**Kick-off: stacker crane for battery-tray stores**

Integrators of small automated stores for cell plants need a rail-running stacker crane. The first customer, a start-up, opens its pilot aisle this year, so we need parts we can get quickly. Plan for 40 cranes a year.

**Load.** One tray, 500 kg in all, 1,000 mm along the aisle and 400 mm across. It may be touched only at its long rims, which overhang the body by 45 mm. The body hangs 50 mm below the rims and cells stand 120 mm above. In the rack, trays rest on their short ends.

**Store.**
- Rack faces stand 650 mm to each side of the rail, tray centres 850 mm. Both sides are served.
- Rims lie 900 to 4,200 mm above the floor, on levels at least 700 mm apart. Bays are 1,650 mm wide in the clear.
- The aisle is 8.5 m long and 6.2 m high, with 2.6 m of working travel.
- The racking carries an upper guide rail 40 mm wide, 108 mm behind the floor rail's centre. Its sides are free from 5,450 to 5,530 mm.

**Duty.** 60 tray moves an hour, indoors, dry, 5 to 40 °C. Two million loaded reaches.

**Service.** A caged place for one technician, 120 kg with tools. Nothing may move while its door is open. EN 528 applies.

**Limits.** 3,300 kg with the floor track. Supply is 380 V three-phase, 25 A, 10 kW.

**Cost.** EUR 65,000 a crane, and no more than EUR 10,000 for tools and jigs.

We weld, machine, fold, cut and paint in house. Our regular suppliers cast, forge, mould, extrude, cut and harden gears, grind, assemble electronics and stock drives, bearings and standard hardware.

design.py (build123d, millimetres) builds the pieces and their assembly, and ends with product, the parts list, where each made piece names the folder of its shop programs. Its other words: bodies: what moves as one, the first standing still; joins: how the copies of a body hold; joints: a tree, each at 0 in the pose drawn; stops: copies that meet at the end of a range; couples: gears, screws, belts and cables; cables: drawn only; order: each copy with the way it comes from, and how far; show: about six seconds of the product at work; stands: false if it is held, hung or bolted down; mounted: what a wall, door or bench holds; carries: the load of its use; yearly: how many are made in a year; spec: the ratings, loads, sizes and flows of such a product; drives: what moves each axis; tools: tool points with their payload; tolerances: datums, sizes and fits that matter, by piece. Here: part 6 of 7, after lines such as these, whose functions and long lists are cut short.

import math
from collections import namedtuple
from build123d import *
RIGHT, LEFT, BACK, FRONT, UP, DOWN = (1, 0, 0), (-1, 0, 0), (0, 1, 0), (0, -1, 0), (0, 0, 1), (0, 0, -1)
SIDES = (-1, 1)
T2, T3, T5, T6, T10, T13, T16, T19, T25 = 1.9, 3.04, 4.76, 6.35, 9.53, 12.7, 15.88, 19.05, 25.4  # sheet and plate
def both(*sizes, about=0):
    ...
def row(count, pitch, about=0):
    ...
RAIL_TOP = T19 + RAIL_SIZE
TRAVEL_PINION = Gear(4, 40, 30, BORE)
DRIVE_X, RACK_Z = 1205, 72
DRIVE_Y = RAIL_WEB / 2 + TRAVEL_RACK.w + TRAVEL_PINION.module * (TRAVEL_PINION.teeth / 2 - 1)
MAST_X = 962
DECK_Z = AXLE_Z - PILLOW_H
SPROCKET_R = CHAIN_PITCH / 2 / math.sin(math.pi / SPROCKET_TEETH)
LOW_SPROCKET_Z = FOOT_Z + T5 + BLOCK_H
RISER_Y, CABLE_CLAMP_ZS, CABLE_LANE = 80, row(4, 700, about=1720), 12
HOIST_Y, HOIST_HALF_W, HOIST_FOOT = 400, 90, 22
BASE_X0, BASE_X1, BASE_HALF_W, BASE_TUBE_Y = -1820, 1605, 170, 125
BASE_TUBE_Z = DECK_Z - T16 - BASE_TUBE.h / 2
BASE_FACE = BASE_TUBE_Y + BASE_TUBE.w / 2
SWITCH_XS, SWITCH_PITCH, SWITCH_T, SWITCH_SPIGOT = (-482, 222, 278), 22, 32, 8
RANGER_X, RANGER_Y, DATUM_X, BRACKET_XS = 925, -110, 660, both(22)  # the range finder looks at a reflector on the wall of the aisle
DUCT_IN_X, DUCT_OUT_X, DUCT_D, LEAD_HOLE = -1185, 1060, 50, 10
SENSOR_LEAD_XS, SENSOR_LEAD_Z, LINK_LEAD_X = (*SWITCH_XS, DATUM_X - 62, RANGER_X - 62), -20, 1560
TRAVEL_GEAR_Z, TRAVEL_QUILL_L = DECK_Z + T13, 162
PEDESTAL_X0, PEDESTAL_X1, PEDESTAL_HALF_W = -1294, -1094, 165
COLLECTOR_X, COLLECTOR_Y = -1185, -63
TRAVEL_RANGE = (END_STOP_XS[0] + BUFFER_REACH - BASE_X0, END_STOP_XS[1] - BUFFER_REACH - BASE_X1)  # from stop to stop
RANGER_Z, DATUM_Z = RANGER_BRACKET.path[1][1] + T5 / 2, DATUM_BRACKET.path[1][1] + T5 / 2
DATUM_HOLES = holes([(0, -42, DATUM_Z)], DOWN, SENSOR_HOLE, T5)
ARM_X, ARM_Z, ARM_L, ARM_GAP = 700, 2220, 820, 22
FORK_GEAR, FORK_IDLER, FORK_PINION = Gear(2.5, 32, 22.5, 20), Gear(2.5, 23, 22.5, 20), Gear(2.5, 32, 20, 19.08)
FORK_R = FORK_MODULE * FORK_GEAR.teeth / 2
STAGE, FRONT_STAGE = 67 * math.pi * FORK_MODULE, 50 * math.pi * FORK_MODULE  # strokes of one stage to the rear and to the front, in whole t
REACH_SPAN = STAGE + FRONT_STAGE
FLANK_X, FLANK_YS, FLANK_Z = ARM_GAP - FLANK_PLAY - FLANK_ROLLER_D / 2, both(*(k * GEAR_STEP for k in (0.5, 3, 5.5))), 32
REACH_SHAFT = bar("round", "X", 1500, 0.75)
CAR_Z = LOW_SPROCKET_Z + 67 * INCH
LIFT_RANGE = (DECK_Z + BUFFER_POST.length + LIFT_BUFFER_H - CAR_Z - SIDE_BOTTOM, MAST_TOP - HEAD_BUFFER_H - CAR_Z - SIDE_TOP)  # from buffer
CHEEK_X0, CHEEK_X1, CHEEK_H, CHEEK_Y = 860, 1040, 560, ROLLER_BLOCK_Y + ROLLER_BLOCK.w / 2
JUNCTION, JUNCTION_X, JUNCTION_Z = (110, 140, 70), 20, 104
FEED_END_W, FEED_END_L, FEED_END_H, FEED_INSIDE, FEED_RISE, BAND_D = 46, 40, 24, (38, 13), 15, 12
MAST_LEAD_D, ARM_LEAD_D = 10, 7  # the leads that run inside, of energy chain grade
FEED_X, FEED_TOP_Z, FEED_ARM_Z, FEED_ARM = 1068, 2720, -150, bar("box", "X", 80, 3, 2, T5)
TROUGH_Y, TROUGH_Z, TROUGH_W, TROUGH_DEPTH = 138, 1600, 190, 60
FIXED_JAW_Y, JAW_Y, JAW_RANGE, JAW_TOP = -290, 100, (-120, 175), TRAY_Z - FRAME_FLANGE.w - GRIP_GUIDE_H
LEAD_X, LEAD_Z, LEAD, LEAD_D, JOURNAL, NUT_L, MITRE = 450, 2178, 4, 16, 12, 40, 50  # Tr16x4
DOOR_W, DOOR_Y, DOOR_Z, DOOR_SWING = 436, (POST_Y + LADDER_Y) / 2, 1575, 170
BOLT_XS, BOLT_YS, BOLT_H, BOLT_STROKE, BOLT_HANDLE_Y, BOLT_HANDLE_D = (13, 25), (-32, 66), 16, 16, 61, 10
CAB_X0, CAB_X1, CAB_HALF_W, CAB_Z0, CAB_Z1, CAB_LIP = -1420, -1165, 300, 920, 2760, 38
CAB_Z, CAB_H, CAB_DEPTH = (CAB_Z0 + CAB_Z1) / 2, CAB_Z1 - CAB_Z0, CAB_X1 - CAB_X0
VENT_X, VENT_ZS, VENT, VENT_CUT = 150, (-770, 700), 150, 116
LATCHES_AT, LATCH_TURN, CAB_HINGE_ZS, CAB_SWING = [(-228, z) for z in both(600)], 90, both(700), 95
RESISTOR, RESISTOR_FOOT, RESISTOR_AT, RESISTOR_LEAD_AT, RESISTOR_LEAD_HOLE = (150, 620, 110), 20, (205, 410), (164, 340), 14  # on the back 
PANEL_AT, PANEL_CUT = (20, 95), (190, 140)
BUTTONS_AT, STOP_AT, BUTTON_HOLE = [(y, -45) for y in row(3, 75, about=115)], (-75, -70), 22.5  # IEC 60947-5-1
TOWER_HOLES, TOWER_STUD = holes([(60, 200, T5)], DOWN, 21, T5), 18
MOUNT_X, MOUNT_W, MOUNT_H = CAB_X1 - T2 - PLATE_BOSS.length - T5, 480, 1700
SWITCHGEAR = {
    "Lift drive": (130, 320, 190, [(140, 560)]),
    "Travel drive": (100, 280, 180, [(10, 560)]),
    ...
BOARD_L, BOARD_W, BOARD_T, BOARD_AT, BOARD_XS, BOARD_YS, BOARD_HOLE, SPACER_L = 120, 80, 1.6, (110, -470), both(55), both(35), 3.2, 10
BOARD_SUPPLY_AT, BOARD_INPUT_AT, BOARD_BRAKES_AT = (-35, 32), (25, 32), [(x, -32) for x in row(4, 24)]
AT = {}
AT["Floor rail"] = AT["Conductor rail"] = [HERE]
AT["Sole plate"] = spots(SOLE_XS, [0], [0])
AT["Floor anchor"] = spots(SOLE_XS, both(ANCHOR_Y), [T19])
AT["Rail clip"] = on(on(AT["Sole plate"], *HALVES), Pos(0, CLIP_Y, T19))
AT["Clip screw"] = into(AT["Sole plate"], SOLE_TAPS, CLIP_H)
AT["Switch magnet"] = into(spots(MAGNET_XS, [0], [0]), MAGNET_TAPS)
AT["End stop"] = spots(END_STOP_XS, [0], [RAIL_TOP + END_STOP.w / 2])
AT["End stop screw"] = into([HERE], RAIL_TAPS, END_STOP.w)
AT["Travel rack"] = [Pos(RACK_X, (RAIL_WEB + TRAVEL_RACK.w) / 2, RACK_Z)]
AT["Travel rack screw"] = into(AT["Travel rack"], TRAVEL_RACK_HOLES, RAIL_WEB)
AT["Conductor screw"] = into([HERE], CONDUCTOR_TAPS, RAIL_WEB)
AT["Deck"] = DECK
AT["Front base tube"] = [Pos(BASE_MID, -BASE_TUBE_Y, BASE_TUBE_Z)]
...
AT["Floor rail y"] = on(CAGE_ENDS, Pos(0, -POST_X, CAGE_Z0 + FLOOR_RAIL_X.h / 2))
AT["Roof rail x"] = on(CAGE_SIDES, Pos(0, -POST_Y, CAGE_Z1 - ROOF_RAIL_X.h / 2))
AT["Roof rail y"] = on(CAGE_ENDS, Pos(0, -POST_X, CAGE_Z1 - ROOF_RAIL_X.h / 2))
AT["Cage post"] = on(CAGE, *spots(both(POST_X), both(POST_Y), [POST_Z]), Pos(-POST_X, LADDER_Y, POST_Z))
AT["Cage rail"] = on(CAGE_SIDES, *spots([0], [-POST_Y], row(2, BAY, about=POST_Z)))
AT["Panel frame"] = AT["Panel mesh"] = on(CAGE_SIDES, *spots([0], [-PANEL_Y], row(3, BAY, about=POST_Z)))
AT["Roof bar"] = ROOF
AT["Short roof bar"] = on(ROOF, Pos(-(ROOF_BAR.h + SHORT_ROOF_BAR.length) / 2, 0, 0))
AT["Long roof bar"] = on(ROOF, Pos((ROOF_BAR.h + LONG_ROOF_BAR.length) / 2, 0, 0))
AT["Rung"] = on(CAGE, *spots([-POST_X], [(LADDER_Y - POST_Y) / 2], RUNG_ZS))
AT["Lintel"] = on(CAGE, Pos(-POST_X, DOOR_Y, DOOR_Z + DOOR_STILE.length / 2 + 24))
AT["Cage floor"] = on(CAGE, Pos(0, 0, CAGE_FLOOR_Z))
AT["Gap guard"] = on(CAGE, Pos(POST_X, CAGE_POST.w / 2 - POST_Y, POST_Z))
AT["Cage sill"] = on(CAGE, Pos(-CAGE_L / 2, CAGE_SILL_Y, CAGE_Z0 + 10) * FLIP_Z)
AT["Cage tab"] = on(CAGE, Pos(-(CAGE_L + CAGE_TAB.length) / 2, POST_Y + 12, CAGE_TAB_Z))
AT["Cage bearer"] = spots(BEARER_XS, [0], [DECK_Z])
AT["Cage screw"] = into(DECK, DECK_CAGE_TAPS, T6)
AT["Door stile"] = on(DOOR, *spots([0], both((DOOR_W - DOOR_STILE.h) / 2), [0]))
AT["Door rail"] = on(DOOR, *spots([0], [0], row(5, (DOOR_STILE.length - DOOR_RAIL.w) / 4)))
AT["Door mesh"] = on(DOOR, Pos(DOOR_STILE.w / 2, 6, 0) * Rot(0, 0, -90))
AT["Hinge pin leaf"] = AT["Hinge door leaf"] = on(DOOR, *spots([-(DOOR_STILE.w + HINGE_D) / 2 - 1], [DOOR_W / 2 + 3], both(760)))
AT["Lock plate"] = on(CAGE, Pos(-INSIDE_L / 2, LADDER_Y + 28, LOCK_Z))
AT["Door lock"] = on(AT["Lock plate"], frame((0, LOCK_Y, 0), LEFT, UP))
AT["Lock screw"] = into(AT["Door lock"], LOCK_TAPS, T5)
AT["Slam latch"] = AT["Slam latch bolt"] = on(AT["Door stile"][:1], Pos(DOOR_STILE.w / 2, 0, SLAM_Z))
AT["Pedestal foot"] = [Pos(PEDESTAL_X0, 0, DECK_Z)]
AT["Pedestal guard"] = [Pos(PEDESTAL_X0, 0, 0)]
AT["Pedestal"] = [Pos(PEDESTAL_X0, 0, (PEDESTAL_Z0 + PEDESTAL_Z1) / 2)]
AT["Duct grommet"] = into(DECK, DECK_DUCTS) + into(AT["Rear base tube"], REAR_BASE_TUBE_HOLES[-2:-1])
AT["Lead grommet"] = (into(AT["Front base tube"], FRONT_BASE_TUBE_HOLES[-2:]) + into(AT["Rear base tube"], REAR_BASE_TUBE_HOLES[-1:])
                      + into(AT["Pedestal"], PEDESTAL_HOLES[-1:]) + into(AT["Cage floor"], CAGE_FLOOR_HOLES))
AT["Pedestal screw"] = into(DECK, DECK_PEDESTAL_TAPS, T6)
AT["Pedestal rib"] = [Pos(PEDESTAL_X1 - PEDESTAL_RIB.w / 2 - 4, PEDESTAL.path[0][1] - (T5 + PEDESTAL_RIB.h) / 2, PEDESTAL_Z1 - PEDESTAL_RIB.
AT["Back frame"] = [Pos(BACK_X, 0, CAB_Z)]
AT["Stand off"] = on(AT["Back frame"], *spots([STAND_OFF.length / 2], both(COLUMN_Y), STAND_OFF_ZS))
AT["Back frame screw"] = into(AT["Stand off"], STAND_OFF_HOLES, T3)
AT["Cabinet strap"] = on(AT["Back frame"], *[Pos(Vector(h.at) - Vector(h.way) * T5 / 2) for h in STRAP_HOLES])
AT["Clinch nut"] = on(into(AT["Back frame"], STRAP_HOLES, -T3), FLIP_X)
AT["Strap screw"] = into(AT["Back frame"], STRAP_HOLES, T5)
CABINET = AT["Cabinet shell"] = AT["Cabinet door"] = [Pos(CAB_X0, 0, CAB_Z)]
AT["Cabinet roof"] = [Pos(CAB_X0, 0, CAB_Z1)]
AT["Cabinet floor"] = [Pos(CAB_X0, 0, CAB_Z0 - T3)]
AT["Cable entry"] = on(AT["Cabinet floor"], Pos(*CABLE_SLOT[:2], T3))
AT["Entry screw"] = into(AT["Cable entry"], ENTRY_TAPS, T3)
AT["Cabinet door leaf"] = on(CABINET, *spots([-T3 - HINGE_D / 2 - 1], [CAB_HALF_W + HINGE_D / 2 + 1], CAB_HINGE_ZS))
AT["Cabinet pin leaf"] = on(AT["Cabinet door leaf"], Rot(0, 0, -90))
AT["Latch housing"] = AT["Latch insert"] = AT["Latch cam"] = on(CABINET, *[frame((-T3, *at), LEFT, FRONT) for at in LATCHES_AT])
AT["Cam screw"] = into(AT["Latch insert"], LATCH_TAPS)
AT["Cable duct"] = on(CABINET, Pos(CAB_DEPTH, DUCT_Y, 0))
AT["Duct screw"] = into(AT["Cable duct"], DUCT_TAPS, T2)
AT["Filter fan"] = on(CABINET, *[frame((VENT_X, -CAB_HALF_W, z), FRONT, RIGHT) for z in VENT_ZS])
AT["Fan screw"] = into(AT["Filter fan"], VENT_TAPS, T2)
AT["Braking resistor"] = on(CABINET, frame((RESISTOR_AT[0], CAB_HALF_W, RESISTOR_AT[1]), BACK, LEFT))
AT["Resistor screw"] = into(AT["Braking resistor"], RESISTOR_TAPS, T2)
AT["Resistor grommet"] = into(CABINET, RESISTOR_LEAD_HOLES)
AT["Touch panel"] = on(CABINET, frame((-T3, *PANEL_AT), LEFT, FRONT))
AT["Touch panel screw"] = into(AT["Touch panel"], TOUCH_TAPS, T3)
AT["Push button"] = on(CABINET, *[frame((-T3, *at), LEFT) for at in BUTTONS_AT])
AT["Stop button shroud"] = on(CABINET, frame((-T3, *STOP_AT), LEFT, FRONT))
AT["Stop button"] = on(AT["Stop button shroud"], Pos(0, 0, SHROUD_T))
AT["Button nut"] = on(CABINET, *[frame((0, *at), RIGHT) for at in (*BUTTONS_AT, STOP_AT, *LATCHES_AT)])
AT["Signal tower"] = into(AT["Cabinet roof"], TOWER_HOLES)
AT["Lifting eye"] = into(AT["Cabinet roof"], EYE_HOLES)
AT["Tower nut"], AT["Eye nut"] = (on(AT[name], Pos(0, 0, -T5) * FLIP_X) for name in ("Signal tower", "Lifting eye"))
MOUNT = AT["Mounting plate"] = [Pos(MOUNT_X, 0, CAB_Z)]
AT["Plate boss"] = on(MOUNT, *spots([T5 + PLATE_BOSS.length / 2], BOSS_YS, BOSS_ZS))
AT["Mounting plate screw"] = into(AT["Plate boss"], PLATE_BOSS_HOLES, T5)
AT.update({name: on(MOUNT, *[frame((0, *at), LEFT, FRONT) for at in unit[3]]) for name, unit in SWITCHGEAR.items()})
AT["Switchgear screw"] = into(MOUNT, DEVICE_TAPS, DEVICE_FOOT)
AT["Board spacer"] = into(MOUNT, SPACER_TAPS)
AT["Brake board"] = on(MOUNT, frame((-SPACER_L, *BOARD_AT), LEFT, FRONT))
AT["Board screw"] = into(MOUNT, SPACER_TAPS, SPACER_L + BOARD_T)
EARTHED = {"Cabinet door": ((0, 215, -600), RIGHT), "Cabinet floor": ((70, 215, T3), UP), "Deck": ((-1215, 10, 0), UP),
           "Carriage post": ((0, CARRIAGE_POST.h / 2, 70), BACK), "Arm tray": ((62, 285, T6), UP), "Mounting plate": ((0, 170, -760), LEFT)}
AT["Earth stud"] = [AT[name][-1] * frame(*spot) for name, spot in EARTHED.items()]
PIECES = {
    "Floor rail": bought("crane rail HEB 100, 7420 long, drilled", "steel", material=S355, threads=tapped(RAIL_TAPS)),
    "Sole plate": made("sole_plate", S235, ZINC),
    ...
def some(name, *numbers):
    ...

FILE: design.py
def every(*names):
    return [f"{name}-{k + 1}" for name in names for k in range(len(AT[name]))]


def share(k, parts, *names):
    """The k-th of so many equal shares of the copies of these pieces, counted from 1."""
    return [copy for name in names for copy in every(name)[(k - 1) * len(AT[name]) // parts:k * len(AT[name]) // parts]]


def span(first, last):
    names = list(PIECES)
    return every(*names[names.index(first):names.index(last) + 1])


def place_of(copy):
    name, _, k = copy.rpartition("-")
    return Plane(AT[name][int(k) - 1])


def way_of(copy):
    return tuple(round(v, 6) for v in place_of(copy).z_dir)


PAIR = {1: "left", 2: "right"}
OUTWARD, INWARD = {1: LEFT, 2: RIGHT}, {1: RIGHT, 2: LEFT}
COLUMN_PAIRS = {1: ["Drive column-1", "Mast column-1"], 2: ["Mast column-2", "Mast column-3"]}

# ---- Bodies, joints and couples

BODIES, JOINTS, COUPLES = {"track": span("Floor rail", "Conductor screw")}, [], []


def rotor(name, carrier, members, axis=None):
    """A body that turns without end about the axis of its first copy."""
    BODIES[name] = members
    JOINTS.append({"name": name, "type": "hinge", "on": carrier, "moves": name, "at": tuple(place_of(members[0]).origin), "axis": axis or way_of(members[0])})


def slide(name, carrier, body, at, axis, travel, **more):
    JOINTS.append({"name": name, "type": "slide", "on": carrier, "moves": body, "at": at, "axis": axis, "range": travel, **more})


def couple(follows, drive, between, ratio=None, **more):
    COUPLES.append({"follows": follows, "drive": drive, "between": between, **({"ratio": ratio} if ratio else {}), **more})


def rolling(radius):
    """Degrees a millimetre."""
    return math.degrees(1 / radius)


def remaining(members):
    taken = {copy for body in BODIES.values() for copy in body}
    return [copy for copy in members if copy not in taken]


slide("travel", "track", "crane", (0, 0, RAIL_TOP), RIGHT, TRAVEL_RANGE)
slide("lift", "crane", "carriage", (0, 0, CAR_Z), UP, LIFT_RANGE)
slide("reach", "carriage", "left middle arm", (-ARM_X, -FRONT_STAGE / 2, ARM_Z), BACK, (0, REACH_SPAN))
slide("right reach", "carriage", "right middle arm", (ARM_X, -FRONT_STAGE / 2, ARM_Z), BACK, (0, REACH_SPAN))
slide("outer reach", "left middle arm", "handler", (-ARM_X, -1.5 * FRONT_STAGE, ARM_Z), BACK, (0, REACH_SPAN))  # the right middle arm carries and drives it alike
slide("grip", "handler", "jaw", (0, JAW_Y - 2 * FRONT_STAGE, JAW_TOP), BACK, JAW_RANGE)
JOINTS.append({"name": "cage door", "type": "hinge", "on": "crane", "moves": "door", "at": tuple(place_of("Hinge pin leaf-1").origin), "axis": DOWN, "range": (0, DOOR_SWING),
               "after": {"door bolt": BOLT_STROKE}, "holds_by": ["Slam latch bolt-1", "Cage post-5"]})
slide("door bolt", "door", "door bolt", tuple(place_of("Slam latch-1").origin + (sum(BOLT_XS) / 2, 0, 0)), BACK, (0, BOLT_STROKE), holds_by=every("Slam latch", "Slam latch bolt"))
JOINTS.append({"name": "cabinet door", "type": "hinge", "on": "crane", "moves": "console", "at": tuple(place_of("Cabinet pin leaf-1").origin), "axis": DOWN, "range": (0, CAB_SWING),
               "after": {f"latch {k}": LATCH_TURN for k in PAIR}, "holds_by": ["Latch cam-1", "Cabinet shell-1"]})
for k in PAIR:
    BODIES[f"latch {k}"] = share(k, 2, "Latch insert", "Latch cam", "Cam screw")
    JOINTS.append({"name": f"latch {k}", "type": "hinge", "on": "console", "moves": f"latch {k}", "at": tuple(place_of(f"Latch cam-{k}").origin), "axis": RIGHT, "range": (0, LATCH_TURN),
                   "holds_by": share(k, 2, "Latch housing", "Latch insert")})

rotor("travel pinion", "crane", every("Pinion shaft", "Travel pinion", "Pinion spacer", "Pinion key", "Travel gearmotor output") + ["Shaft key-1", "End washer-1", "End screw-1"])
couple("travel pinion", "travel", ["Travel pinion-1", "Travel rack-1"], -rolling(TRAVEL_PINION.module * TRAVEL_PINION.teeth / 2))
for k, side in PAIR.items():
    rotor(f"{side} wheel", "crane", share(k, 2, "Axle", "Wheel hub", "Wheel tyre", "Wheel key", "Pillow block insert", "Insert set screw"))
    couple(f"{side} wheel", "travel", [f"Wheel tyre-{k}", "Floor rail-1"], friction=True)
for k in range(1, 5):  # they roll on the rails, but are not coupled to the travel
    rotor(f"side roller {k}", "crane", some("Side roller", k))
    rotor(f"top roller {k}", "crane", some("Top roller", k))

rotor("left foot sprocket", "crane", share(1, 4, "Sprocket", "Sprocket bearing inner") + every("Hoist shaft", "Hoist key", "Gear coupling", "Hoist set screw", "Hoist gearmotor output"))
rotor("right foot sprocket", "crane", share(3, 4, "Sprocket", "Sprocket bearing inner"))
for k, side in PAIR.items():
    rotor(f"{side} head sprocket", "crane", share(2 * k, 4, "Sprocket", "Sprocket bearing inner") + share(k, 2, "Head shaft", "Head spacer", "Bevel gearbox output")
          + some("Shaft key", 2 * k, 2 * k + 1) + share(k + 1, 3, "End washer", "End screw"))
rotor("cross shaft", "crane", span("Coupling", "Cross shaft") + every("Bevel gearbox input"))  # the hubs' small tilt and float are no joints
couple("left foot sprocket", "lift", ["Sprocket-1", "Chain link-1"], -rolling(SPROCKET_R), belt="Lift chain-1")  # the chains run with the carriage, but belong to the crane's body
couple("left head sprocket", "left foot sprocket", ["Sprocket-2", "Sprocket-1"], 1, belt="Lift chain-1")
couple("cross shaft", "left head sprocket", ["Bevel gearbox input-1", "Bevel gearbox output-1"], -1, unit=True)
couple("right head sprocket", "cross shaft", ["Bevel gearbox output-2", "Bevel gearbox input-2"], 1, unit=True)
couple("right foot sprocket", "right head sprocket", ["Sprocket-3", "Sprocket-4"], 1, belt="Lift chain-2")

LOOSE_GEARS = every("Fork gear", "Fork idler")
GEAR_CARRIERS = ["carriage"] * 4 + ["left middle arm"] * 3 + ["right middle arm"] * 3 + ["carriage"] * 4 + ["left middle arm"] * 2 + ["right middle arm"] * 2
GEAR_JOINT = {copy: copy.lower().replace("-", " ") for copy in LOOSE_GEARS} | dict.fromkeys(every("Fork pinion"), "reach shaft")


def gear_train(*wheels):
    for driver, follower in zip(wheels, wheels[1:]):
        teeth = [(FORK_IDLER if "idler" in wheel else FORK_GEAR).teeth for wheel in (driver, follower)]
        axes = [Vector(RIGHT if "pinion" in wheel else way_of(wheel)) for wheel in (driver, follower)]
        couple(GEAR_JOINT[follower], GEAR_JOINT[driver], [follower, driver], -axes[0].dot(axes[1]) * teeth[0] / teeth[1])


rotor("reach shaft", "carriage", every("Reach shaft", "Fork pinion", "Cross pin", "Reach gearmotor output"), RIGHT)
for k, (wheel, carrier) in enumerate(zip(LOOSE_GEARS, GEAR_CARRIERS), 1):
    rotor(GEAR_JOINT[wheel], carrier, [wheel, f"Gear bush-{k}"])
couple("fork gear 2", "reach", ["Fork gear-2", "Drive rack-1"], rolling(FORK_R))
gear_train("Fork gear-2", "Fork idler-2", "Fork pinion-1", "Fork idler-1", "Fork gear-1")
gear_train("Fork pinion-2", "Fork idler-3", "Fork gear-3")
gear_train("Fork pinion-2", "Fork idler-4", "Fork gear-4")
couple("right reach", "fork gear 3", ["Drive rack-2", "Fork gear-3"], -1 / rolling(FORK_R))
couple("fork gear 5", "reach", ["Fork gear-5", "Doubling rack-1"], -rolling(FORK_R))
gear_train("Fork gear-5", "Fork idler-5", "Fork gear-6", "Fork idler-6", "Fork gear-7")
couple("fork gear 10", "right reach", ["Fork gear-10", "Doubling rack-2"], rolling(FORK_R))
gear_train("Fork gear-10", "Fork idler-8", "Fork gear-9", "Fork idler-7", "Fork gear-8")
couple("outer reach", "fork gear 7", ["Doubling rack-3", "Fork gear-7"], -1 / rolling(FORK_R))

rotor("grip motor", "handler", ["Grip gearmotor output-1", "Belt pulley-1", "Hub set screw-1"], RIGHT)
rotor("grip shaft", "handler", every("Grip shaft", "Short grip shaft", "Grip coupling", "Mitre gearbox input") + ["Belt pulley-2"] + some("Hub set screw", 2, 3, 4, 7, 8), RIGHT)
for k, side in PAIR.items():
    rotor(f"{side} lead screw", "handler", share(k, 2, "Lead screw", "Mitre gearbox output") + some("Hub set screw", k + 4), BACK)
couple("right lead screw", "grip", ["Lead screw-2", "Lead nut-2"], -360 / LEAD, unit=True)  # the left screw drives the jaw alike
couple("grip shaft", "right lead screw", ["Mitre gearbox input-2", "Mitre gearbox output-2"], -1, unit=True)
couple("left lead screw", "grip shaft", ["Mitre gearbox output-1", "Mitre gearbox input-1"], 1, unit=True)
couple("grip motor", "grip shaft", ["Belt pulley-1", "Belt pulley-2"], belt="Grip belt-1")

BODIES["door"] = every("Door stile", "Door rail", "Door mesh", "Hinge door leaf", "Slam latch")
BODIES["door bolt"] = every("Slam latch bolt")
BODIES["console"] = every("Cabinet door", "Cabinet door leaf", "Latch housing") + span("Touch panel", "Button nut") + ["Earth stud-1"]
BODIES["jaw"] = share(2, 2, "Jaw beam", "Finger comb", "Hook pad", "Comb screw") + every("Jaw foot", "Jaw foot screw", "Grip rail block", "Guide block screw", "Lead nut", "Lead nut screw")
STUDS_ON = {carrier: [f"Gear stud-{k}" for k, c in enumerate(GEAR_CARRIERS, 1) if c == carrier] for carrier in GEAR_CARRIERS}
for k, side in PAIR.items():
    BODIES[f"{side} middle arm"] = share(k, 2, "Middle bar", "Arm roller", "Flank roller", "Flank pin", "Drive rack", "Drive rack screw", "Reach dog", "Dog screw") + STUDS_ON[f"{side} middle arm"]
BODIES["handler"] = remaining(span("Arm tray", "Hub set screw") + share(2, 2, "Channel back", "Channel rail", "Channel rail screw", "Channel rail dowel", "Doubling rack", "Doubling rack screw")
                              + every("Tray screw") + ["Earth stud-5"])
BODIES["crane"] = every("Limit switch") + every("Switch screw")[:6]
BODIES["carriage"] = remaining(span("Carriage beam", "Reach bracket screw") + ["Earth stud-4", "Sensor nut-2"])
BODIES["crane"] += remaining(every(*PIECES))

# ---- Joins


def join(how, firsts, seconds):
    """Each of the first copies to its share of the second."""
    count = max(len(firsts), len(seconds))
    return [[firsts[k * len(firsts) // count], seconds[k * len(seconds) // count], how] for k in range(count)]


def welds(piece, *others):
    return [pair for other in others for pair in join("weld", every(piece), every(other))]


def all_welded(firsts, seconds):
    return [[a, b, "weld"] for a in firsts for b in seconds]


JOINS = (  # steel is MAG welded, aluminium TIG welded
    welds("Deck", "Front base tube", "Rear base tube", "Outrigger", "End plate") + welds("Rear base tube", "Outrigger", "End plate") + welds("Front base tube", "End plate")
    + welds("Bumper flange", "Roller plate", "Bumper neck") + welds("Buffer plate", "Roller plate", "Bumper neck")
    + welds("Bumper beam", "Bumper neck", "Bumper loop") + [["Link bracket-1", "Bumper beam-2", "weld"]]
    + [pair for k in PAIR for pair in all_welded(COLUMN_PAIRS[k], share(k, 2, "Foot plate", "Mast web", "Cap plate"))]
    + welds("Mast web", "Outer chain guard", "Inner chain guard") + welds("Cap plate", "Shelf gusset") + join("weld", every("Shelf gusset"), some("Mast column", 1, 3))
    + welds("Cap plate", "Arm gusset") + join("weld", every("Arm gusset"), [rear for rear, _ in COLUMN_PAIRS.values()])
    + join("weld", every("Tie lug"), ["Foot plate-1", "Cap plate-1", "Foot plate-2", "Cap plate-2"]) + join("weld", some("Tie plate", 1, 3, 2, 4), every("Tie beam"))
    + [["Catch plate-1", "Cap plate-1", "weld"]] + join("weld", every("Switch flag", "Mast tab", "Limit cam"), ["Mast column-3"]) + join("weld", every("Stand off"), COLUMN_PAIRS[1][::-1])
    + welds("Hood", "Hood end") + welds("Cross shaft", "Shaft stub")
    + all_welded(every("Carriage beam"), every("Carriage side beam")) + welds("Carriage side beam", "Side frame", "Arm hanger") + welds("Side frame", "Carriage post")
    + all_welded(every("Carriage beam"), every("Arm hanger"))  # each hanger's seam runs on under both beams and round its ends
    + join("weld", some("Carriage post", 1, 3, 2, 4), every("Carriage beam")) + join("weld", some("Carriage post", 1, 3, 2, 4), every("Carriage low rail"))
    + all_welded(every("Carriage low rail"), every("Carriage low bar")) + welds("Cheek", "Cheek rib") + [["Switch plate-1", "Cheek-3", "weld"]]
    + [["Cable tray-1", "Carriage beam-2", "weld"], ["Feed arm-1", "Cheek-4", "weld"]] + welds("Carriage post", "Post foot")
    + all_welded(["Mast column-2"], every("Cable clamp", "Mast trough")) + [["Speed tape-1", "Mast column-2", "glue"]] + join("glue", every("Hook pad"), every("Finger comb"))
    + all_welded(every("Arm tray"), every("Cross bar")) + [["Grip bracket-1", "Cross bar-2", "weld"]]
    + all_welded(every("Front frame plate", "Rear frame plate"), every("End frame plate", "Frame flange")) + welds("Frame flange", "End frame plate", "Jaw pad")
    + welds("Front frame plate", "Frame stay")
    + all_welded(every("Floor rail x"), every("Floor rail y", "Cage bearer", "Cage floor")) + welds("Floor rail y", "Cage floor") + all_welded(every("Roof rail x"), every("Roof rail y"))
    + all_welded(some("Cage post", 1, 2, 5), ["Floor rail y-1", "Roof rail y-1"]) + all_welded(some("Cage post", 3, 4), ["Floor rail y-2", "Roof rail y-2"])
    + all_welded(some("Cage post", 2, 4), share(1, 2, "Cage rail", "Panel frame")) + all_welded(some("Cage post", 1, 3), share(2, 2, "Cage rail", "Panel frame"))
    + all_welded(some("Cage post", 1, 5), every("Rung")) + all_welded(some("Cage post", 2, 5), every("Lintel")) + welds("Panel frame", "Panel mesh")
    + welds("Roof bar", "Roof rail x", "Short roof bar", "Long roof bar") + join("weld", every("Short roof bar", "Long roof bar"), every("Roof rail y"))
    + all_welded(["Gap guard-1"], ["Cage post-3", "Floor rail y-2", "Roof rail y-2"])
    + [["Cage sill-1", "Floor rail y-1", "weld"], ["Lock plate-1", "Cage post-5", "weld"]] + all_welded(["Cage post-2"], every("Cage tab", "Hinge pin leaf"))
    + all_welded(every("Door stile", "Door mesh"), every("Door rail")) + all_welded(["Door stile-2"], every("Hinge door leaf")) + [["Slam latch-1", "Door stile-1", "weld"]]
    + welds("Pedestal", "Pedestal foot", "Pedestal rib", "Pedestal guard") + welds("Cabinet shell", "Cabinet roof", "Cabinet floor", "Cabinet strap", "Plate boss", "Cabinet pin leaf")
    + welds("Cabinet door", "Cabinet door leaf") + join("weld", every("Earth stud"), [every(name)[-1] for name in EARTHED])
    + join("press", every("Travel pinion"), every("Pinion shaft")) + join("press", every("Clinch nut"), every("Back frame"))  # the pinion is shrunk on, the nuts are clinched
    + join("press", every("Wheel tyre"), every("Wheel hub")) + join("press", every("Sprocket bearing inner"), every("Sprocket"))
    + join("press", every("Sprocket bearing outer"), every("Bearing block")) + join("press", every("Chain link"), every("Chain anchor"))
    + join("press", every("Gear bush"), LOOSE_GEARS) + join("press", every("Shaft bush"), every("Gear bar"))
    + join("press", every("Cross pin"), every("Reach shaft")) + join("press", every("Grip bush"), every("Shaft block")) + join("press", every("Band guide nut"), every("Band guide"))
    + join("press", every("Flank pin"), every("Middle bar")) + join("press", every("Flank pin"), every("Flank roller"))
    + join("press", every("Channel rail dowel"), every("Channel rail")) + join("press", every("Guide rail dowel"), every("Guide rail"))
    + join("press", every("Resistor grommet"), every("Cabinet shell"))
    + join("press", every("Duct grommet"), ["Deck-1", "Deck-1", "Rear base tube-1"])  # grommets hold by a lip behind the wall
    + join("press", every("Lead grommet"), ["Front base tube-1", "Front base tube-1", "Rear base tube-1", "Pedestal-1", "Cage floor-1"])
)

# ---- Order of assembly


def put(members, way=UP, travel=150):
    """One step; a piece's name stands for all its copies."""
    return [{"put": every(members) if isinstance(members, str) else members, "from": way, "travel": travel}]


def each(members, way=UP):
    return [step for copy in members for step in put([copy], way)]


def stroke(copy):
    """A screw's length and a little more."""
    size = PIECES[copy.rpartition("-")[0]].get("bought", "")
    return int(size.rpartition("x")[2]) + 5 if size.startswith(("ISO4762", "ISO10642", "ISO4026")) else 50


def driven(*lots, sign=1):
    """Screws, studs and bushes, each along its own axis."""
    moves = {copy: (way_of(copy), stroke(copy)) for lot in lots for copy in (every(lot) if isinstance(lot, str) else lot)}
    return [step for way, far in dict.fromkeys(moves.values()) for step in put([c for c in moves if moves[c] == (way, far)], tuple(sign * v for v in way), far)]


def singly(*lots, travel=None):
    """The same, one at a time, where there is little room."""
    return [one for step in driven(*lots) for copy in step["put"] for one in put([copy], step["from"], travel or step["travel"])]


def group(name, steps, way=UP, travel=400, path=None):
    """What is built aside, and then put in as one."""
    return [{"group": name, "steps": steps}, {"put": ["@" + name], **({"path": path} if path else {"from": way, "travel": travel})}]


def paired(build):
    return build(1) + build(2)


def wheel_steps(k):
    blocks = [step for n in (2 * k - 1, 2 * k) for step in driven(share(n, 4, "Pillow block", "Pillow block insert"))]
    wheel = group(f"tyred hub {k}", put(some("Wheel hub", k)) + put(some("Wheel tyre", k), FRONT), BACK)
    return group(f"wheel set {k}", put(some("Axle", k)) + put(some("Wheel key", k)) + wheel + blocks + driven(share(k, 2, "Insert set screw")))


def bumper_steps(k):
    steps = (put(some("Bumper flange", k)) + each(share(k, 2, "Roller plate", "Bumper neck", "Buffer plate"), OUTWARD[k]) + put(some("Bumper beam", k)) + put(some("Bumper loop", k))
             + (put("Link bracket") + driven("Optical data link") + driven(some("Optic screw", 3, 4)) if k == 2 else [])
             + [step for n in (2 * k - 1, 2 * k) for step in driven(share(n, 4, "Side roller stud", "Side roller"))] + driven(some("End buffer", k)))
    hooks = put(share(k, 2, "Rail hook"), OUTWARD[k]) + driven(share(k, 2, "Hook screw"))
    return hooks + group(f"bumper {k}", steps, OUTWARD[k]) + driven(share(k, 2, "Bumper screw"))


def bearing_steps(n):
    """A bearing is pressed by its outer ring into its block, which lies on the anvil. A sleeve through the block's lip then presses the inner ring onto the journal."""
    rings = share(n, 8, "Sprocket bearing inner", "Sprocket bearing outer")
    return group(f"housed bearing {n}", put(some("Bearing block", n)) + driven(rings, sign=-1), way_of(f"Bearing block-{n}"), 50)


def cartridge_steps(n, way):
    return group(f"sprocket set {n}", put(some("Sprocket", n)) + bearing_steps(2 * n - 1) + bearing_steps(2 * n), way)


def mast_steps(k):
    rear, front = COLUMN_PAIRS[k]
    weldment = (put(some("Foot plate", k)) + put([rear]) + put(some("Mast web", k), FRONT) + put(some("Outer chain guard", k), OUTWARD[k]) + put(some("Inner chain guard", k), INWARD[k])
                + put([front], FRONT) + put(some("Cap plate", k)) + put(share(k, 2, "Tie lug"), INWARD[k]) + put(some("Shelf gusset", k), FRONT)
                + put(some("Arm gusset", k), OUTWARD[k])
                + (put(every("Catch plate", "Stand off"), LEFT) if k == 1 else put(every("Switch flag", "Mast tab", "Cable clamp", "Mast trough"), RIGHT) + put("Limit cam", LEFT)))
    fittings = (each(share(2 * k - 1, 4, "Guide rail"), BACK) + each(share(2 * k, 4, "Guide rail"), FRONT) + driven(share(k, 2, "Guide rail screw", "Guide rail dowel"))
                + put(some("Chain shim", k), OUTWARD[k]) + cartridge_steps(2 * k - 1, OUTWARD[k]) + cartridge_steps(2 * k, UP) + singly(share(k, 2, "Foot block screw", "Head block screw"), travel=110)
                + put(share(k, 2, "Roller post")) + driven(share(k, 2, "Post screw"))
                + [step for n in (2 * k - 1, 2 * k) for step in driven(share(n, 4, "Top roller stud", "Top roller"))])
    if k == 2:
        fittings += put("Speed tape", BACK) + put("Mast feed fixed end") + driven("Trough screw")
    return group(f"mast {k}", weldment + fittings) + driven(share(k, 2, "Foot screw"))


def bevel_steps(k):
    return put(share(k, 2, "Bevel gearbox", "Bevel gearbox input", "Bevel gearbox output"), OUTWARD[k]) + driven(share(k, 2, "Bevel gearbox screw"))


def head_steps(k):
    shaft_set = put(some("Head shaft", k)) + put(some("Shaft key", 2 * k, 2 * k + 1), OUTWARD[k])
    return put(some("Head spacer", k)) + group(f"head shaft set {k}", shaft_set, FRONT) + driven(some("End washer", k + 1)) + driven(some("End screw", k + 1))


def guide_steps(n):
    way = FRONT if n % 2 else BACK
    blocks = [step for b in (2 * n - 1, 2 * n) for step in group(f"roller set {b}", put(some("Roller block", b)) + driven(share(b, 8, "Lift roller")), way, 80)]
    blocks += put(share(n, 4, "Block shim"), way, 80)
    cheek = put(some("Cheek", n)) + put(share(n, 4, "Cheek rib"), way)
    screws = [{"put": [screw], "path": [tuple(Vector(way_of(screw)) * 110), tuple(Vector(way) * -60)]} for screw in share(n, 4, "Roller block screw")]
    if n == 3:
        cheek += put("Switch plate", FRONT) + driven("Lift switch") + driven(some("Switch screw", 7, 8))
    if n == 4:
        cheek += put("Feed arm", BACK) + driven("Mast feed moving end") + driven("Feed arm screw")
    down_the_trough = [(0, 8, 0), (0, 0, 1000), (0, 400, 0)] if n == 4 else None
    return blocks + screws + group(f"cheek {n}", cheek, way, path=down_the_trough) + driven(share(n, 4, "Cheek screw"))


def chain_steps(k):
    inward = (300 * INWARD[k][0], 0, 0)

    def lowered(*lots):
        return [{"put": lot, "path": [(0, 0, 600), inward]} for lot in lots]

    def lugs(n):
        return lowered(share(n, 4, "Chain lug")) + singly(share(n, 4, "Lug screw"), travel=110)

    def anchor(n, rods, up):  # the chain's end lies between the anchors by then
        pinned = put(some("Chain anchor", 2 * n - 1)) + put(some("Chain link", n), BACK) + put(some("Chain anchor", 2 * n), FRONT)
        return group(f"anchor {n}", pinned + put(share(k, 2, rods), (0, 0, -up)) + put(share(n, 4, "Rod lock nut"), (0, 0, -up), 300), path=[(0, 0, 420 * up), inward])

    def switch(n):
        return group(f"slack switch {n}", put(some("Switch lug", n)) + driven(some("Slack chain switch", n)), path=[(0, 0, 600), inward]) + driven(share(n, 3, "Switch lug screw"))

    nuts = share(k, 2, "Tension nut")
    through_windows = [{"put": [nut], "path": [(0, 0, -52), (42.5 * INWARD[k][0], 0, 0), (0, math.copysign(65, place_of(nut).origin.Y), 0), inward]} for nut in share(k, 2, "Levelling nut")]
    lower = lugs(2 * k) + (switch(3) if k == 1 else []) + anchor(2 * k, "Tension rod", -1) + lowered(share(k, 2, "Chain spring"), some("Spring bridge", k), nuts[::2], nuts[1::2])
    upper = lugs(2 * k - 1) + anchor(2 * k - 1, "Levelling rod", 1) + through_windows
    hood = group(f"hood {k}", put(some("Hood", k)) + put(some("Hood end", 2 * k - 1), LEFT) + put(some("Hood end", 2 * k), RIGHT))
    return lower + switch(k) + upper + [{"put": some("Lift chain", k), "in_place": "threaded"}] + hood + driven(share(k, 2, "Hood screw"))


def gear_steps(gears, idlers):
    numbers = [*gears, *(len(AT["Fork gear"]) + n for n in idlers)]
    wheels = [step for n in numbers for step in group(f"bushed gear {n}", put([LOOSE_GEARS[n - 1]]) + driven(some("Gear bush", n), sign=-1), way_of(LOOSE_GEARS[n - 1]))]
    return wheels + driven(some("Gear stud", *numbers))


def channel_steps(n, way):
    rails = put(share(n, 4, "Channel rail"), way if n < 3 else OUTWARD[n - 2]) + driven(share(n, 4, "Channel rail screw", "Channel rail dowel"))
    return group(f"channel {n}", put(some("Channel back", n)) + rails + put(some("Doubling rack", n), DOWN) + driven(share(n, 4, "Doubling rack screw")), way)


def arm_steps(k):
    rollers, outer = share(k, 2, "Flank roller"), 2 * len(FLANK_YS)
    middle = (put(some("Middle bar", k)) + put(rollers[:outer], OUTWARD[k]) + put(rollers[outer:], INWARD[k]) + driven(share(k, 2, "Flank pin", "Arm roller"))
              + put(some("Drive rack", k)) + driven(share(k, 2, "Drive rack screw"))
              + put(some("Reach dog", k), DOWN) + driven(share(k, 2, "Dog screw")) + gear_steps(range(3 * k + 2, 3 * k + 5), (2 * k + 3, 2 * k + 4)))
    stop = put(some("Reach stop", k), DOWN) + driven(share(k, 2, "Reach stop screw"))
    return channel_steps(k, INWARD[k]) + singly(share(k, 2, "Hanger screw")) + group(f"middle arm {k}", middle, INWARD[k]) + stop + channel_steps(k + 2, INWARD[k])


def gear_bar_steps(k):
    keepers = put(share(k, 2, "Keeper")) + driven(share(k, 2, "Keeper screw", "Keeper roller"))
    return group(f"gear bar {k}", put(some("Gear bar", k)) + put(some("Shaft bush", k), INWARD[k]) + gear_steps((2 * k - 1, 2 * k), (2 * k - 1, 2 * k)) + keepers, OUTWARD[k])


def band_guide_steps(k):
    steps = put(some("Band guide", k)) + singly(share(k, 2, "Band guide nut"), travel=30) + driven(some("Arm feed fixed end", k)) + driven(share(k, 2, "Fixed end screw"))
    return group(f"band guide {k}", steps, DOWN, 150) + driven(share(k, 2, "Band guide screw"))


def lead_steps(k):
    bearing = group(f"shaft block {k}", put(some("Shaft block", k)) + driven(some("Grip bush", k)), OUTWARD[k], 450)
    return (bearing + put(share(k, 2, "Mitre gearbox", "Mitre gearbox input", "Mitre gearbox output"), OUTWARD[k]) + put(share(k, 2, "Lead screw", "Lead nut", "Thrust block"), FRONT)
            + driven(some("Hub set screw", k + 2, k + 4)))


def panel_steps(k):
    way = BACK if k == 1 else FRONT
    panels = [step for n in range(3 * k - 2, 3 * k + 1) for step in group(f"panel {n}", put(some("Panel mesh", n)) + put(some("Panel frame", n), way), way)]
    return put(share(k, 2, "Cage rail"), way) + panels


TRACK_STEPS = (put("Sole plate") + driven("Floor anchor")
               + group("rail", put("Floor rail") + put("Travel rack", BACK) + driven("Travel rack screw") + put("Conductor rail", FRONT) + driven("Conductor screw"))
               + put("Rail clip", RIGHT, 100) + driven("Clip screw", "Switch magnet")
               + put("Current collector", FRONT))  # its sprung arms can be pulled back to change it under the base
BASE_STEPS = (put("Deck") + put(every("Front base tube", "Rear base tube"), DOWN) + put("Outrigger", DOWN) + paired(lambda k: put(some("End plate", k), OUTWARD[k]))
              + paired(wheel_steps) + driven("Pillow block screw")
              + group("travel drive", put(every("Travel gearmotor", "Travel gearmotor output")) + put("Drive plate", DOWN) + driven("Travel gearmotor screw")) + driven("Drive plate screw")
              + group("pinion set", put("Pinion shaft") + put("Pinion key", RIGHT) + put("Travel pinion") + put("Pinion spacer") + put(["Shaft key-1"], RIGHT), DOWN)
              + put(["End washer-1"]) + put(["End screw-1"])
              + put(every("Ranger bracket", "Datum bracket", "Limit switch"), FRONT) + driven("Bracket screw", every("Switch screw")[:6])
              + put("Laser range finder") + driven(some("Optic screw", 1, 2), "Datum sensor") + driven(["Sensor nut-1"])
              + singly("Duct grommet", every("Lead grommet")[:3], ["Earth stud-3"]))
# The couplings' keyways are closed with sealant, to keep the grease in
CROSS_SHAFT_STEPS = (put("Cross shaft") + paired(lambda k: put(some("Shaft stub", k), OUTWARD[k])) + put("Stub key", BACK)
                     + paired(lambda k: put(share(k, 2, "Coupling", "Coupling hub", "Coupling seal"), OUTWARD[k])) + driven("Stub set screw") + driven("Coupling plug"))
CARRIAGE_STEPS = (put(["Carriage beam-1"]) + put("Carriage side beam", BACK) + put(["Carriage beam-2"], BACK) + put("Arm hanger", DOWN)
                  + paired(lambda k: put(some("Side frame", k), OUTWARD[k]) + put(share(k, 2, "Carriage post"), OUTWARD[k])) + put("Carriage low rail", DOWN) + put("Carriage low bar", DOWN)
                  + put("Post foot", DOWN) + put("Cable tray", BACK) + driven(["Earth stud-4"]))
REACH_MOTOR_STEPS = put(every("Reach gearmotor", "Reach gearmotor output")) + put("Reach bracket", RIGHT) + driven("Reach gearmotor screw")
# The shaft lies in V-blocks close beside each hub, and these take the force of pressing its pins; the gearmotor only hangs on it
REACH_DRIVE_STEPS = (put("Reach shaft") + group("reach motor", REACH_MOTOR_STEPS, RIGHT, REACH_SHAFT.length / 2) + put(["Cross pin-2"])
                     + paired(lambda k: put(some("Fork pinion", k), OUTWARD[k]) + put(some("Cross pin", 2 * k - 1))) + paired(gear_bar_steps))
UNDER_BLOCKS = some("Grip rail screw", 4, 5, 6, 14, 15, 16)
GRIPPER_STEPS = (put("Front frame plate") + put(every("End frame plate", "Frame stay"), BACK) + put("Frame flange") + put("Rear frame plate", BACK) + put("Jaw pad", DOWN)
                 + paired(lambda k: put(share(k, 2, "Grip rail", "Grip rail block"), DOWN)) + driven([screw for screw in every("Grip rail screw") if screw not in UNDER_BLOCKS])
                 + [{**step, "aside": dict.fromkeys(every("Grip rail block"), (0, 150, 0))} for step in driven(UNDER_BLOCKS)]
                 + put(["Jaw beam-1"], DOWN) + driven("Jaw screw")
                 + group("jaw drive", put("Grip shaft") + put(["Belt pulley-2"], LEFT) + put("Grip coupling", RIGHT) + put("Short grip shaft", RIGHT)
                         + driven(some("Hub set screw", 2, 7, 8)) + paired(lead_steps))
                 + driven("Mitre gearbox screw", "Shaft block screw", "Thrust block screw")
                 + group("jaw", put(["Jaw beam-2"]) + put("Jaw foot", FRONT) + driven("Jaw foot screw"), DOWN)
                 + driven("Guide block screw", "Lead nut screw") + put("Finger comb", DOWN) + singly("Comb screw") + put("Hook pad", UP, 30)
                 + driven("Fender", "Load sensor"))
DOOR_STEPS = put(["Door stile-1"]) + put("Door rail", BACK) + put(["Door stile-2"], BACK) + put("Door mesh", RIGHT)
CAGE_STEPS = (put(["Floor rail x-1"]) + put("Floor rail y") + put(["Floor rail x-2"]) + put("Cage floor") + put("Cage bearer", DOWN) + put("Cage post")
              + put("Roof rail y") + put("Roof rail x") + put("Roof bar") + put(every("Short roof bar", "Long roof bar"))
              + put(every("Rung", "Lintel", "Cage sill", "Cage tab"), LEFT) + put(every("Lock plate", "Gap guard"), RIGHT) + paired(panel_steps) + group("door leaf", DOOR_STEPS, LEFT)
              + paired(lambda k: put(share(k, 2, "Hinge pin leaf", "Hinge door leaf"), LEFT)) + put("Door lock") + driven("Lock screw")
              + put(every("Slam latch", "Slam latch bolt"), RIGHT))
PLATE_STEPS = put("Mounting plate") + driven(["Earth stud-6"]) + driven(*SWITCHGEAR) + driven("Switchgear screw", "Board spacer") + driven("Brake board") + driven("Board screw")
CABINET_STEPS = (put("Cabinet shell") + put("Plate boss", LEFT) + put("Cabinet roof") + put("Cabinet floor", DOWN)
                 + put(share(1, 2, "Cabinet strap"), FRONT) + put(share(2, 2, "Cabinet strap"), BACK)
                 + put("Cable duct", RIGHT) + driven("Duct screw") + driven("Filter fan") + singly("Fan screw", travel=70) + driven("Signal tower", "Lifting eye") + driven("Tower nut", "Eye nut")
                 + driven("Resistor grommet") + driven("Braking resistor") + singly("Resistor screw", travel=70) + put("Cable entry") + driven("Entry screw", ["Earth stud-2"])
                 + group("switchgear", PLATE_STEPS, LEFT) + driven("Mounting plate screw"))
CONSOLE_STEPS = (put("Cabinet door") + driven("Touch panel", "Push button", "Stop button shroud", ["Earth stud-1"]) + driven("Stop button")
                 + paired(lambda k: driven(share(k, 2, "Latch housing", "Latch insert"))) + driven("Touch panel screw", "Button nut") + put("Latch cam", RIGHT) + driven("Cam screw"))
ORDER = (  # weldments are painted before they are fitted out; every screw and stud goes in with medium thread lock
    TRACK_STEPS + group("base", BASE_STEPS, path=[(0, 5, 0), (0, 0, 400)]) + driven("Collector screw") + paired(bumper_steps) + put("End stop") + driven("End stop screw")
    + group("pedestal", put("Pedestal foot") + put("Pedestal") + put("Pedestal rib", FRONT) + put("Pedestal guard", LEFT) + driven(["Lead grommet-4"])) + driven("Pedestal screw")
    + paired(mast_steps) + paired(lambda k: group(f"tie {k}", put(some("Tie beam", k)) + put(some("Tie plate", k), LEFT) + put(some("Tie plate", k + 2), RIGHT), FRONT))
    + driven("Tie screw") + singly("Buffer post stud") + singly("Buffer post") + singly("Lift buffer", "Head buffer")
    + put("Bevel shim") + bevel_steps(1) + group("cross drive", CROSS_SHAFT_STEPS, path=[(60, 0, 0), (0, 0, 400)]) + bevel_steps(2) + paired(head_steps)
    + group("hoist shaft set", put("Hoist shaft") + paired(lambda k: put(share(k, 2, "Hoist key"), tuple(place_of(f"Hoist key-{2 * k}").x_dir))), BACK) + put("Gear coupling", BACK)
    + put("Hoist shim", BACK) + put(every("Hoist gearmotor", "Hoist gearmotor output"), BACK) + driven("Hoist screw", "Hoist set screw", "Shaft set screw")
    + group("carriage frame", CARRIAGE_STEPS, FRONT, 900) + put(["Safety gear-1"], BACK, 60) + put(["Safety gear-2"], BACK, 60) + driven("Safety gear screw") + [step for n in range(1, 5) for step in guide_steps(n)]
    + put("Speed sensor", DOWN, 300) + driven("Speed sensor screw") + paired(chain_steps) + paired(arm_steps) + driven("Final limit switch") + driven("Junction box") + driven("Junction box screw")
    + group("reach drive", REACH_DRIVE_STEPS) + driven("Gear bar screw") + put("Gear cover") + put("Cover screw")
    + put(["Bridge plate-1"]) + put(["Bridge plate-2"], BACK) + driven("Bridge screw", "Reach bracket screw")
    + put("Band bracket", DOWN) + driven("Band bracket screw", "Centre sensor") + driven(["Sensor nut-2"]) + paired(band_guide_steps)
    + group("handler frame", put(["Arm tray-1"]) + put("Cross bar", RIGHT) + put(["Arm tray-2"], RIGHT) + put(["Grip bracket-1", "Earth stud-5"]))
    + put("Tray shim") + driven("Tray screw") + put("Arm feed moving end") + driven("Moving end screw")
    + put(every("Grip gearmotor", "Grip gearmotor output"), RIGHT) + driven("Grip gearmotor screw") + put(["Belt pulley-1"], LEFT) + driven(["Hub set screw-1"])
    + group("gripper", GRIPPER_STEPS, DOWN) + driven("Frame screw", "Tray box") + driven("Tray box screw") + [{"put": ["Grip belt-1"], "in_place": "threaded"}]
    + group("back", put("Back frame") + driven("Clinch nut"), LEFT, 150) + driven("Back frame screw") + group("cabinet", CABINET_STEPS, path=[(-42, 0, 0), (0, 0, 12), (-400, 0, 0)]) + driven("Strap screw")
    + group("console", CONSOLE_STEPS, path=[(0, 15, 0), (-400, 0, 0)]) + paired(lambda k: put(share(k, 2, "Cabinet pin leaf", "Cabinet door leaf"), LEFT))
    # the leaves of all hinges are welded on before painting, and both doors are hung while open
    + group("cage", CAGE_STEPS, path=[(0, 0, 220), (-1200, 0, 0)]) + singly("Cage screw") + driven(["Lead grommet-5"])
)

# ---- Cables but for the energy chains in the arms

CABLES, BEND = [], 3.5  # bend radius in diameters


def laid(body, d, *corners):
    """Points along straight runs on one body, with a bend at each corner."""
    corners = [Vector(c) for c in corners]
    ways = [(b - a).normalized() for a, b in zip(corners, corners[1:])]
    points = [(corners[0], ways[0])]
    for corner, before, after in zip(corners[1:], ways, ways[1:]):
        lead = BEND * d * math.tan(math.radians(before.get_angle(after)) / 2)
        points += [(corner - before * lead, before), (corner + after * lead, after)]
    return [[body, tuple(at), tuple(way)] for at, way in points + [(corners[-1], ways[-1])]]


def cable(d, *stretches, finish="black rubber"):
    CABLES.append({"d": d, "finish": finish, "through": [point for body, *corners in stretches for point in laid(body, d, *corners)]})


def on_plate(depth, y, z):
    return MOUNT_X - depth, y, CAB_Z + z


def on_door(y, z, depth=22):
    return CAB_X0 + depth, y, CAB_Z + z


def port(name, end, y):
    """A terminal on the top (1) or the bottom (-1) of a unit."""
    _, h, _, places = SWITCHGEAR[name]
    return y, places[0][1] + end * h / 2


def wire(d, depth, start, end, *lanes):
    """A cable in front of the mounting plate. Its lanes are a z, a y, a z and so on."""
    corners = [start]
    for k, lane in enumerate((*lanes, end[0]) if lanes else ()):
        corners.append((lane, corners[-1][1]) if k % 2 else (corners[-1][0], lane))
    cable(d, ("crane", *[on_plate(depth, *at) for at in corners + [end]]))


def from_terminals(depth, y, x1, y1):
    """Down from the terminal block, through the cabinet's floor and the pedestal."""
    return on_plate(depth, *port("Terminal block", -1, y)), (MOUNT_X - depth, y, CAB_Z0 - 50), (x1, y1, 450)


def board_port(x, y):
    return BOARD_AT[0] - x, BOARD_AT[1] + y


# Mains
cable(12, ("crane", *from_terminals(40, 10, COLLECTOR_X, COLLECTOR_Y), (COLLECTOR_X, COLLECTOR_Y, DECK_Z - T16)))
wire(12, 22, port("Terminal block", -1, -10), port("Main breaker", -1, -110), -780)
wire(12, 30, port("Main breaker", 1, -70), port("Contactor", -1, -70))
wire(12, 30, port("Contactor", 1, -60), port("Contactor", 1, -160), -110)
wire(12, 30, port("Contactor", -1, -135), port("Lift drive", 1, 190), -330, -235, 790)
wire(12, 50, port("Lift drive", 1, 120), port("Travel drive", 1, 20), 770)
wire(9, 85, port("Lift drive", 1, 110), port("Travel drive", 1, 30), 770)  # DC link
wire(9, 50, port("Contactor", -1, -130), port("Fuse holder", 1, -200), -330)
wire(7, 50, port("Fuse holder", -1, -180), port("Small drive", 1, -180), -520, -235, 750)
wire(7, 50, port("Small drive", 1, -105), port("Small drive", 1, -165), 700)
wire(9, 65, port("Main breaker", 1, -100), port("Power supply", -1, 130), -385)

# Drives to the terminals: motors, then encoders
for d, depth, y, unit, to, lanes in ((12, 18, 7, "Lift drive", 140, [320]), (12, 18, -9, "Travel drive", -9, []), (10, 33, -9, "Small drive", -95, [340]),
                                     (10, 47, -9, "Small drive", -175, [320]), (8, 33, 7, "Lift drive", 170, [300]), (8, 47, 7, "Travel drive", 7, [])):
    wire(d, depth, port("Terminal block", 1, y), port(unit, -1, to), *lanes)

# 24 V and signals
BOARD_DEPTH = SPACER_L + BOARD_T + 3
wire(5, 30, port("Power supply", 1, 170), port("Controller", -1, 170))
wire(10, 30, port("Terminal block", 1, 30), port("Controller", -1, 30))
wire(5, BOARD_DEPTH, port("Controller", -1, board_port(*BOARD_INPUT_AT)[0]), board_port(*BOARD_INPUT_AT))
# The brakes' 24 V runs through the fourth pole of each contactor
BRAKE_FEED = board_port(*BOARD_SUPPLY_AT)
wire(5, 82, port("Power supply", 1, 125), port("Contactor", 1, -50), -135)
wire(5, 82, port("Contactor", 1, -90), port("Contactor", 1, -130), -135)
cable(5, ("crane", on_plate(82, *port("Contactor", -1, -170)), on_plate(82, -170, -305), on_plate(82, BRAKE_FEED[0], -305), on_plate(82, *BRAKE_FEED), on_plate(BOARD_DEPTH, *BRAKE_FEED)))
wire(5, 82, port("Contactor", 1, -150), port("Safety relay", -1, -150))  # mirror contacts
for at in BOARD_BRAKES_AT:
    wire(5, BOARD_DEPTH, board_port(*at), port("Terminal block", 1, board_port(*at)[0]))
wire(5, 60, port("Controller", 1, 30), port("Network switch", 1, -25), 255)
wire(5, 60, port("Controller", 1, 60), port("Safety relay", 1, -120), 280)
wire(5, 70, port("Network switch", 1, -35), port("Small drive", -1, -75), 390)
wire(5, 70, port("Safety relay", 1, -145), port("Small drive", -1, -145))
DRIVE_SIDES = sorted((y + s * w / 2, z) for name, (w, _, _, places) in SWITCHGEAR.items() if name.endswith("drive") for y, z in places for s in SIDES)
for (y, z), (next_y, _) in zip(DRIVE_SIDES[1::2], DRIVE_SIDES[2::2]):  # bus and safe torque off, from drive to drive
    for level in both(30, about=z):
        wire(5, 120, (y, level), (next_y, level))
wire(5, 54, port("Terminal block", 1, -18), port("Safety relay", -1, -112), 45)
wire(5, 70, port("Safety relay", -1, -140), port("Contactor", 1, -140))
wire(5, 70, port("Safety relay", -1, -120), port("Contactor", 1, -80), -60)
for (y, z), (next_y, _) in zip(BUTTONS_AT, BUTTONS_AT[1:]):
    cable(4, ("console", on_door(y + 11, z), on_door(next_y - 11, z)))
for (y, z), lane, level, unit, to, depth in (((PANEL_AT[0] + PANEL_CUT[0] / 2 - 1, PANEL_AT[1]), 246, 70, "Network switch", -40, 65),  # each hangs in a loop beside the hinges
                                             ((BUTTONS_AT[-1][0] + 11, BUTTONS_AT[-1][1]), 234, 40, "Controller", 120, 58), ((STOP_AT[0] + 11, STOP_AT[1]), 222, 10, "Safety relay", -130, 92)):
    cable(5, ("console", on_door(y, z), on_door(lane, z), on_door(lane, -110)),
          ("crane", on_door(lane, -430), on_door(lane, -460), on_plate(135, lane, -460), on_plate(135, lane, level), on_plate(depth, to, level), on_plate(depth, *port(unit, -1, to))))
TOWER_X, TOWER_Y = CAB_X0 + TOWER_HOLES[0].at[0], TOWER_HOLES[0].at[1]
cable(5, ("crane", (TOWER_X, TOWER_Y, CAB_Z1 + T5 - TOWER_STUD), (TOWER_X, TOWER_Y, CAB_Z1 - 60), on_plate(40, 245, 860), on_plate(40, 245, 280), on_plate(40, 190, 280),
          on_plate(40, *port("Controller", 1, 190))))

for z, end, lane in zip(VENT_ZS, SIDES, (-340, -120)):
    cable(4, ("crane", on_plate(128, 45 - CAB_HALF_W, z + 50), on_plate(128, -225, z + 50), on_plate(128, -225, lane), on_plate(98, 140, lane), on_plate(98, *port("Power supply", end, 140))))
RESISTOR_DEPTH, RESISTOR_LEVEL = MOUNT_X - CAB_X0 - RESISTOR_LEAD_AT[0], RESISTOR_LEAD_AT[1]
cable(8, ("crane", *[on_plate(RESISTOR_DEPTH, *at) for at in (port("Lift drive", -1, 195), (195, RESISTOR_LEVEL), (CAB_HALF_W + RESISTOR_FOOT, RESISTOR_LEVEL))]))

# Hoist and travel motors: power, brake and encoder; and the three cables to the carriage
BOX_X, BOX_Y, BOX_ZS = MAST_X + JUNCTION_X, CHEEK_Y + T6 + 42, both(JUNCTION[1] / 2, about=CAR_Z + JUNCTION_Z)
RISER_TOP, LOOP_YS, LOOP_BOTTOM = 2850, (TROUGH_Y + FEED_RISE, CHEEK_Y + T6 + FEED_ARM.w + FEED_RISE), 1100
for k, d in zip((-1, 0, 1), (12, 7, 8)):
    y, z, lane, out = 50 + 15 * k, LOW_SPROCKET_Z + 380 + 20 * k, BASE_TUBE_Y + CABLE_LANE * k, DUCT_OUT_X - CABLE_LANE * k
    cable(d, ("crane", on_plate(40, *port("Terminal block", -1, y)), (MOUNT_X - 40, y, z), (PEDESTAL_X1 + 16, y, z), (PEDESTAL_X1 + 16, HOIST_Y - 45, z)))
    z, plug = BASE_TUBE_Z - 8, (DRIVE_X + 295 + 20 * k, DRIVE_Y + 147 + 8 * k)
    cable(d, ("crane", *from_terminals(40, 100 + CABLE_LANE * k, DUCT_IN_X - 8, lane), (DUCT_IN_X - 8, lane, z), (out, lane, z), (out, plug[1], z), (*plug, z), (*plug, TRAVEL_GEAR_Z + 80)))
    z, x, y = BASE_TUBE_Z + 8, FEED_X - CABLE_LANE * k, LOOP_YS[1]
    cable(MAST_LEAD_D, ("crane", *from_terminals(20, 100 + CABLE_LANE * k, DUCT_IN_X + 8, lane), (DUCT_IN_X + 8, lane, z), (out, lane, z), (out, 215, z), (out, 215, 330), (out, RISER_Y, 330),
                        (out, RISER_Y, RISER_TOP), (x, LOOP_YS[0], RISER_TOP), (x, LOOP_YS[0], LOOP_BOTTOM), (x, y, LOOP_BOTTOM), (x, y, LOOP_BOTTOM + 50)),  # the loop rises at half the carriage's speed
          ("carriage", (x, y, CAR_Z + FEED_ARM_Z - FEED_END_L / 2), (x, y, CAR_Z - 100), (x - 55, BOX_Y, CAR_Z), (x - 55, BOX_Y, BOX_ZS[0])))

# Switches and sensors of the base and the cage
LEAD_IN_Z = BASE_TUBE_Z + SENSOR_LEAD_Z
DATUM_AT, DATUM_TOP = (DATUM_X, DATUM_HOLES[0].at[1] - BASE_FACE), BASE_TUBE_Z + DATUM_Z + 30
SENSOR_ENDS = [[(x, SWITCH_SPIGOT - BASE_FACE, LEAD_IN_Z)] for x in SWITCH_XS] + [
    [(SENSOR_LEAD_XS[3], DATUM_AT[1], LEAD_IN_Z), (SENSOR_LEAD_XS[3], DATUM_AT[1], DATUM_TOP + 36), (*DATUM_AT, DATUM_TOP + 36), (*DATUM_AT, DATUM_TOP)],
    [(SENSOR_LEAD_XS[4], -225, LEAD_IN_Z), (RANGER_X - 25, -225, BASE_TUBE_Z + 5), (RANGER_X - 25, RANGER_Y + 30 - BASE_FACE, BASE_TUBE_Z + 5)]]
for k, (lane, end) in enumerate(zip(row(5, 6, about=-BASE_TUBE_Y), SENSOR_ENDS)):
    cable(5, ("crane", *from_terminals(18, 20 + 7 * k, DUCT_IN_X, lane), (DUCT_IN_X, lane, LEAD_IN_Z), (end[0][0], lane, LEAD_IN_Z), *end))
LINK_X, LINK_Y, LINK_MIDDLE = place_of("Optical data link-1").origin + (24, 31, 0)
cable(5, ("crane", *from_terminals(18, 60, DUCT_IN_X, BASE_TUBE_Y - 20), (DUCT_IN_X, BASE_TUBE_Y - 20, LEAD_IN_Z), (LINK_LEAD_X, BASE_TUBE_Y - 30, LEAD_IN_Z), (LINK_LEAD_X, 195, LEAD_IN_Z),
          (LINK_X - 85, 195, LEAD_IN_Z), (LINK_X - 85, 100, LINK_MIDDLE), (LINK_X, 100, LINK_MIDDLE), (LINK_X, LINK_Y, LINK_MIDDLE)))
LOCK_AT = place_of("Door lock-1").origin + (-6, 0, -50)
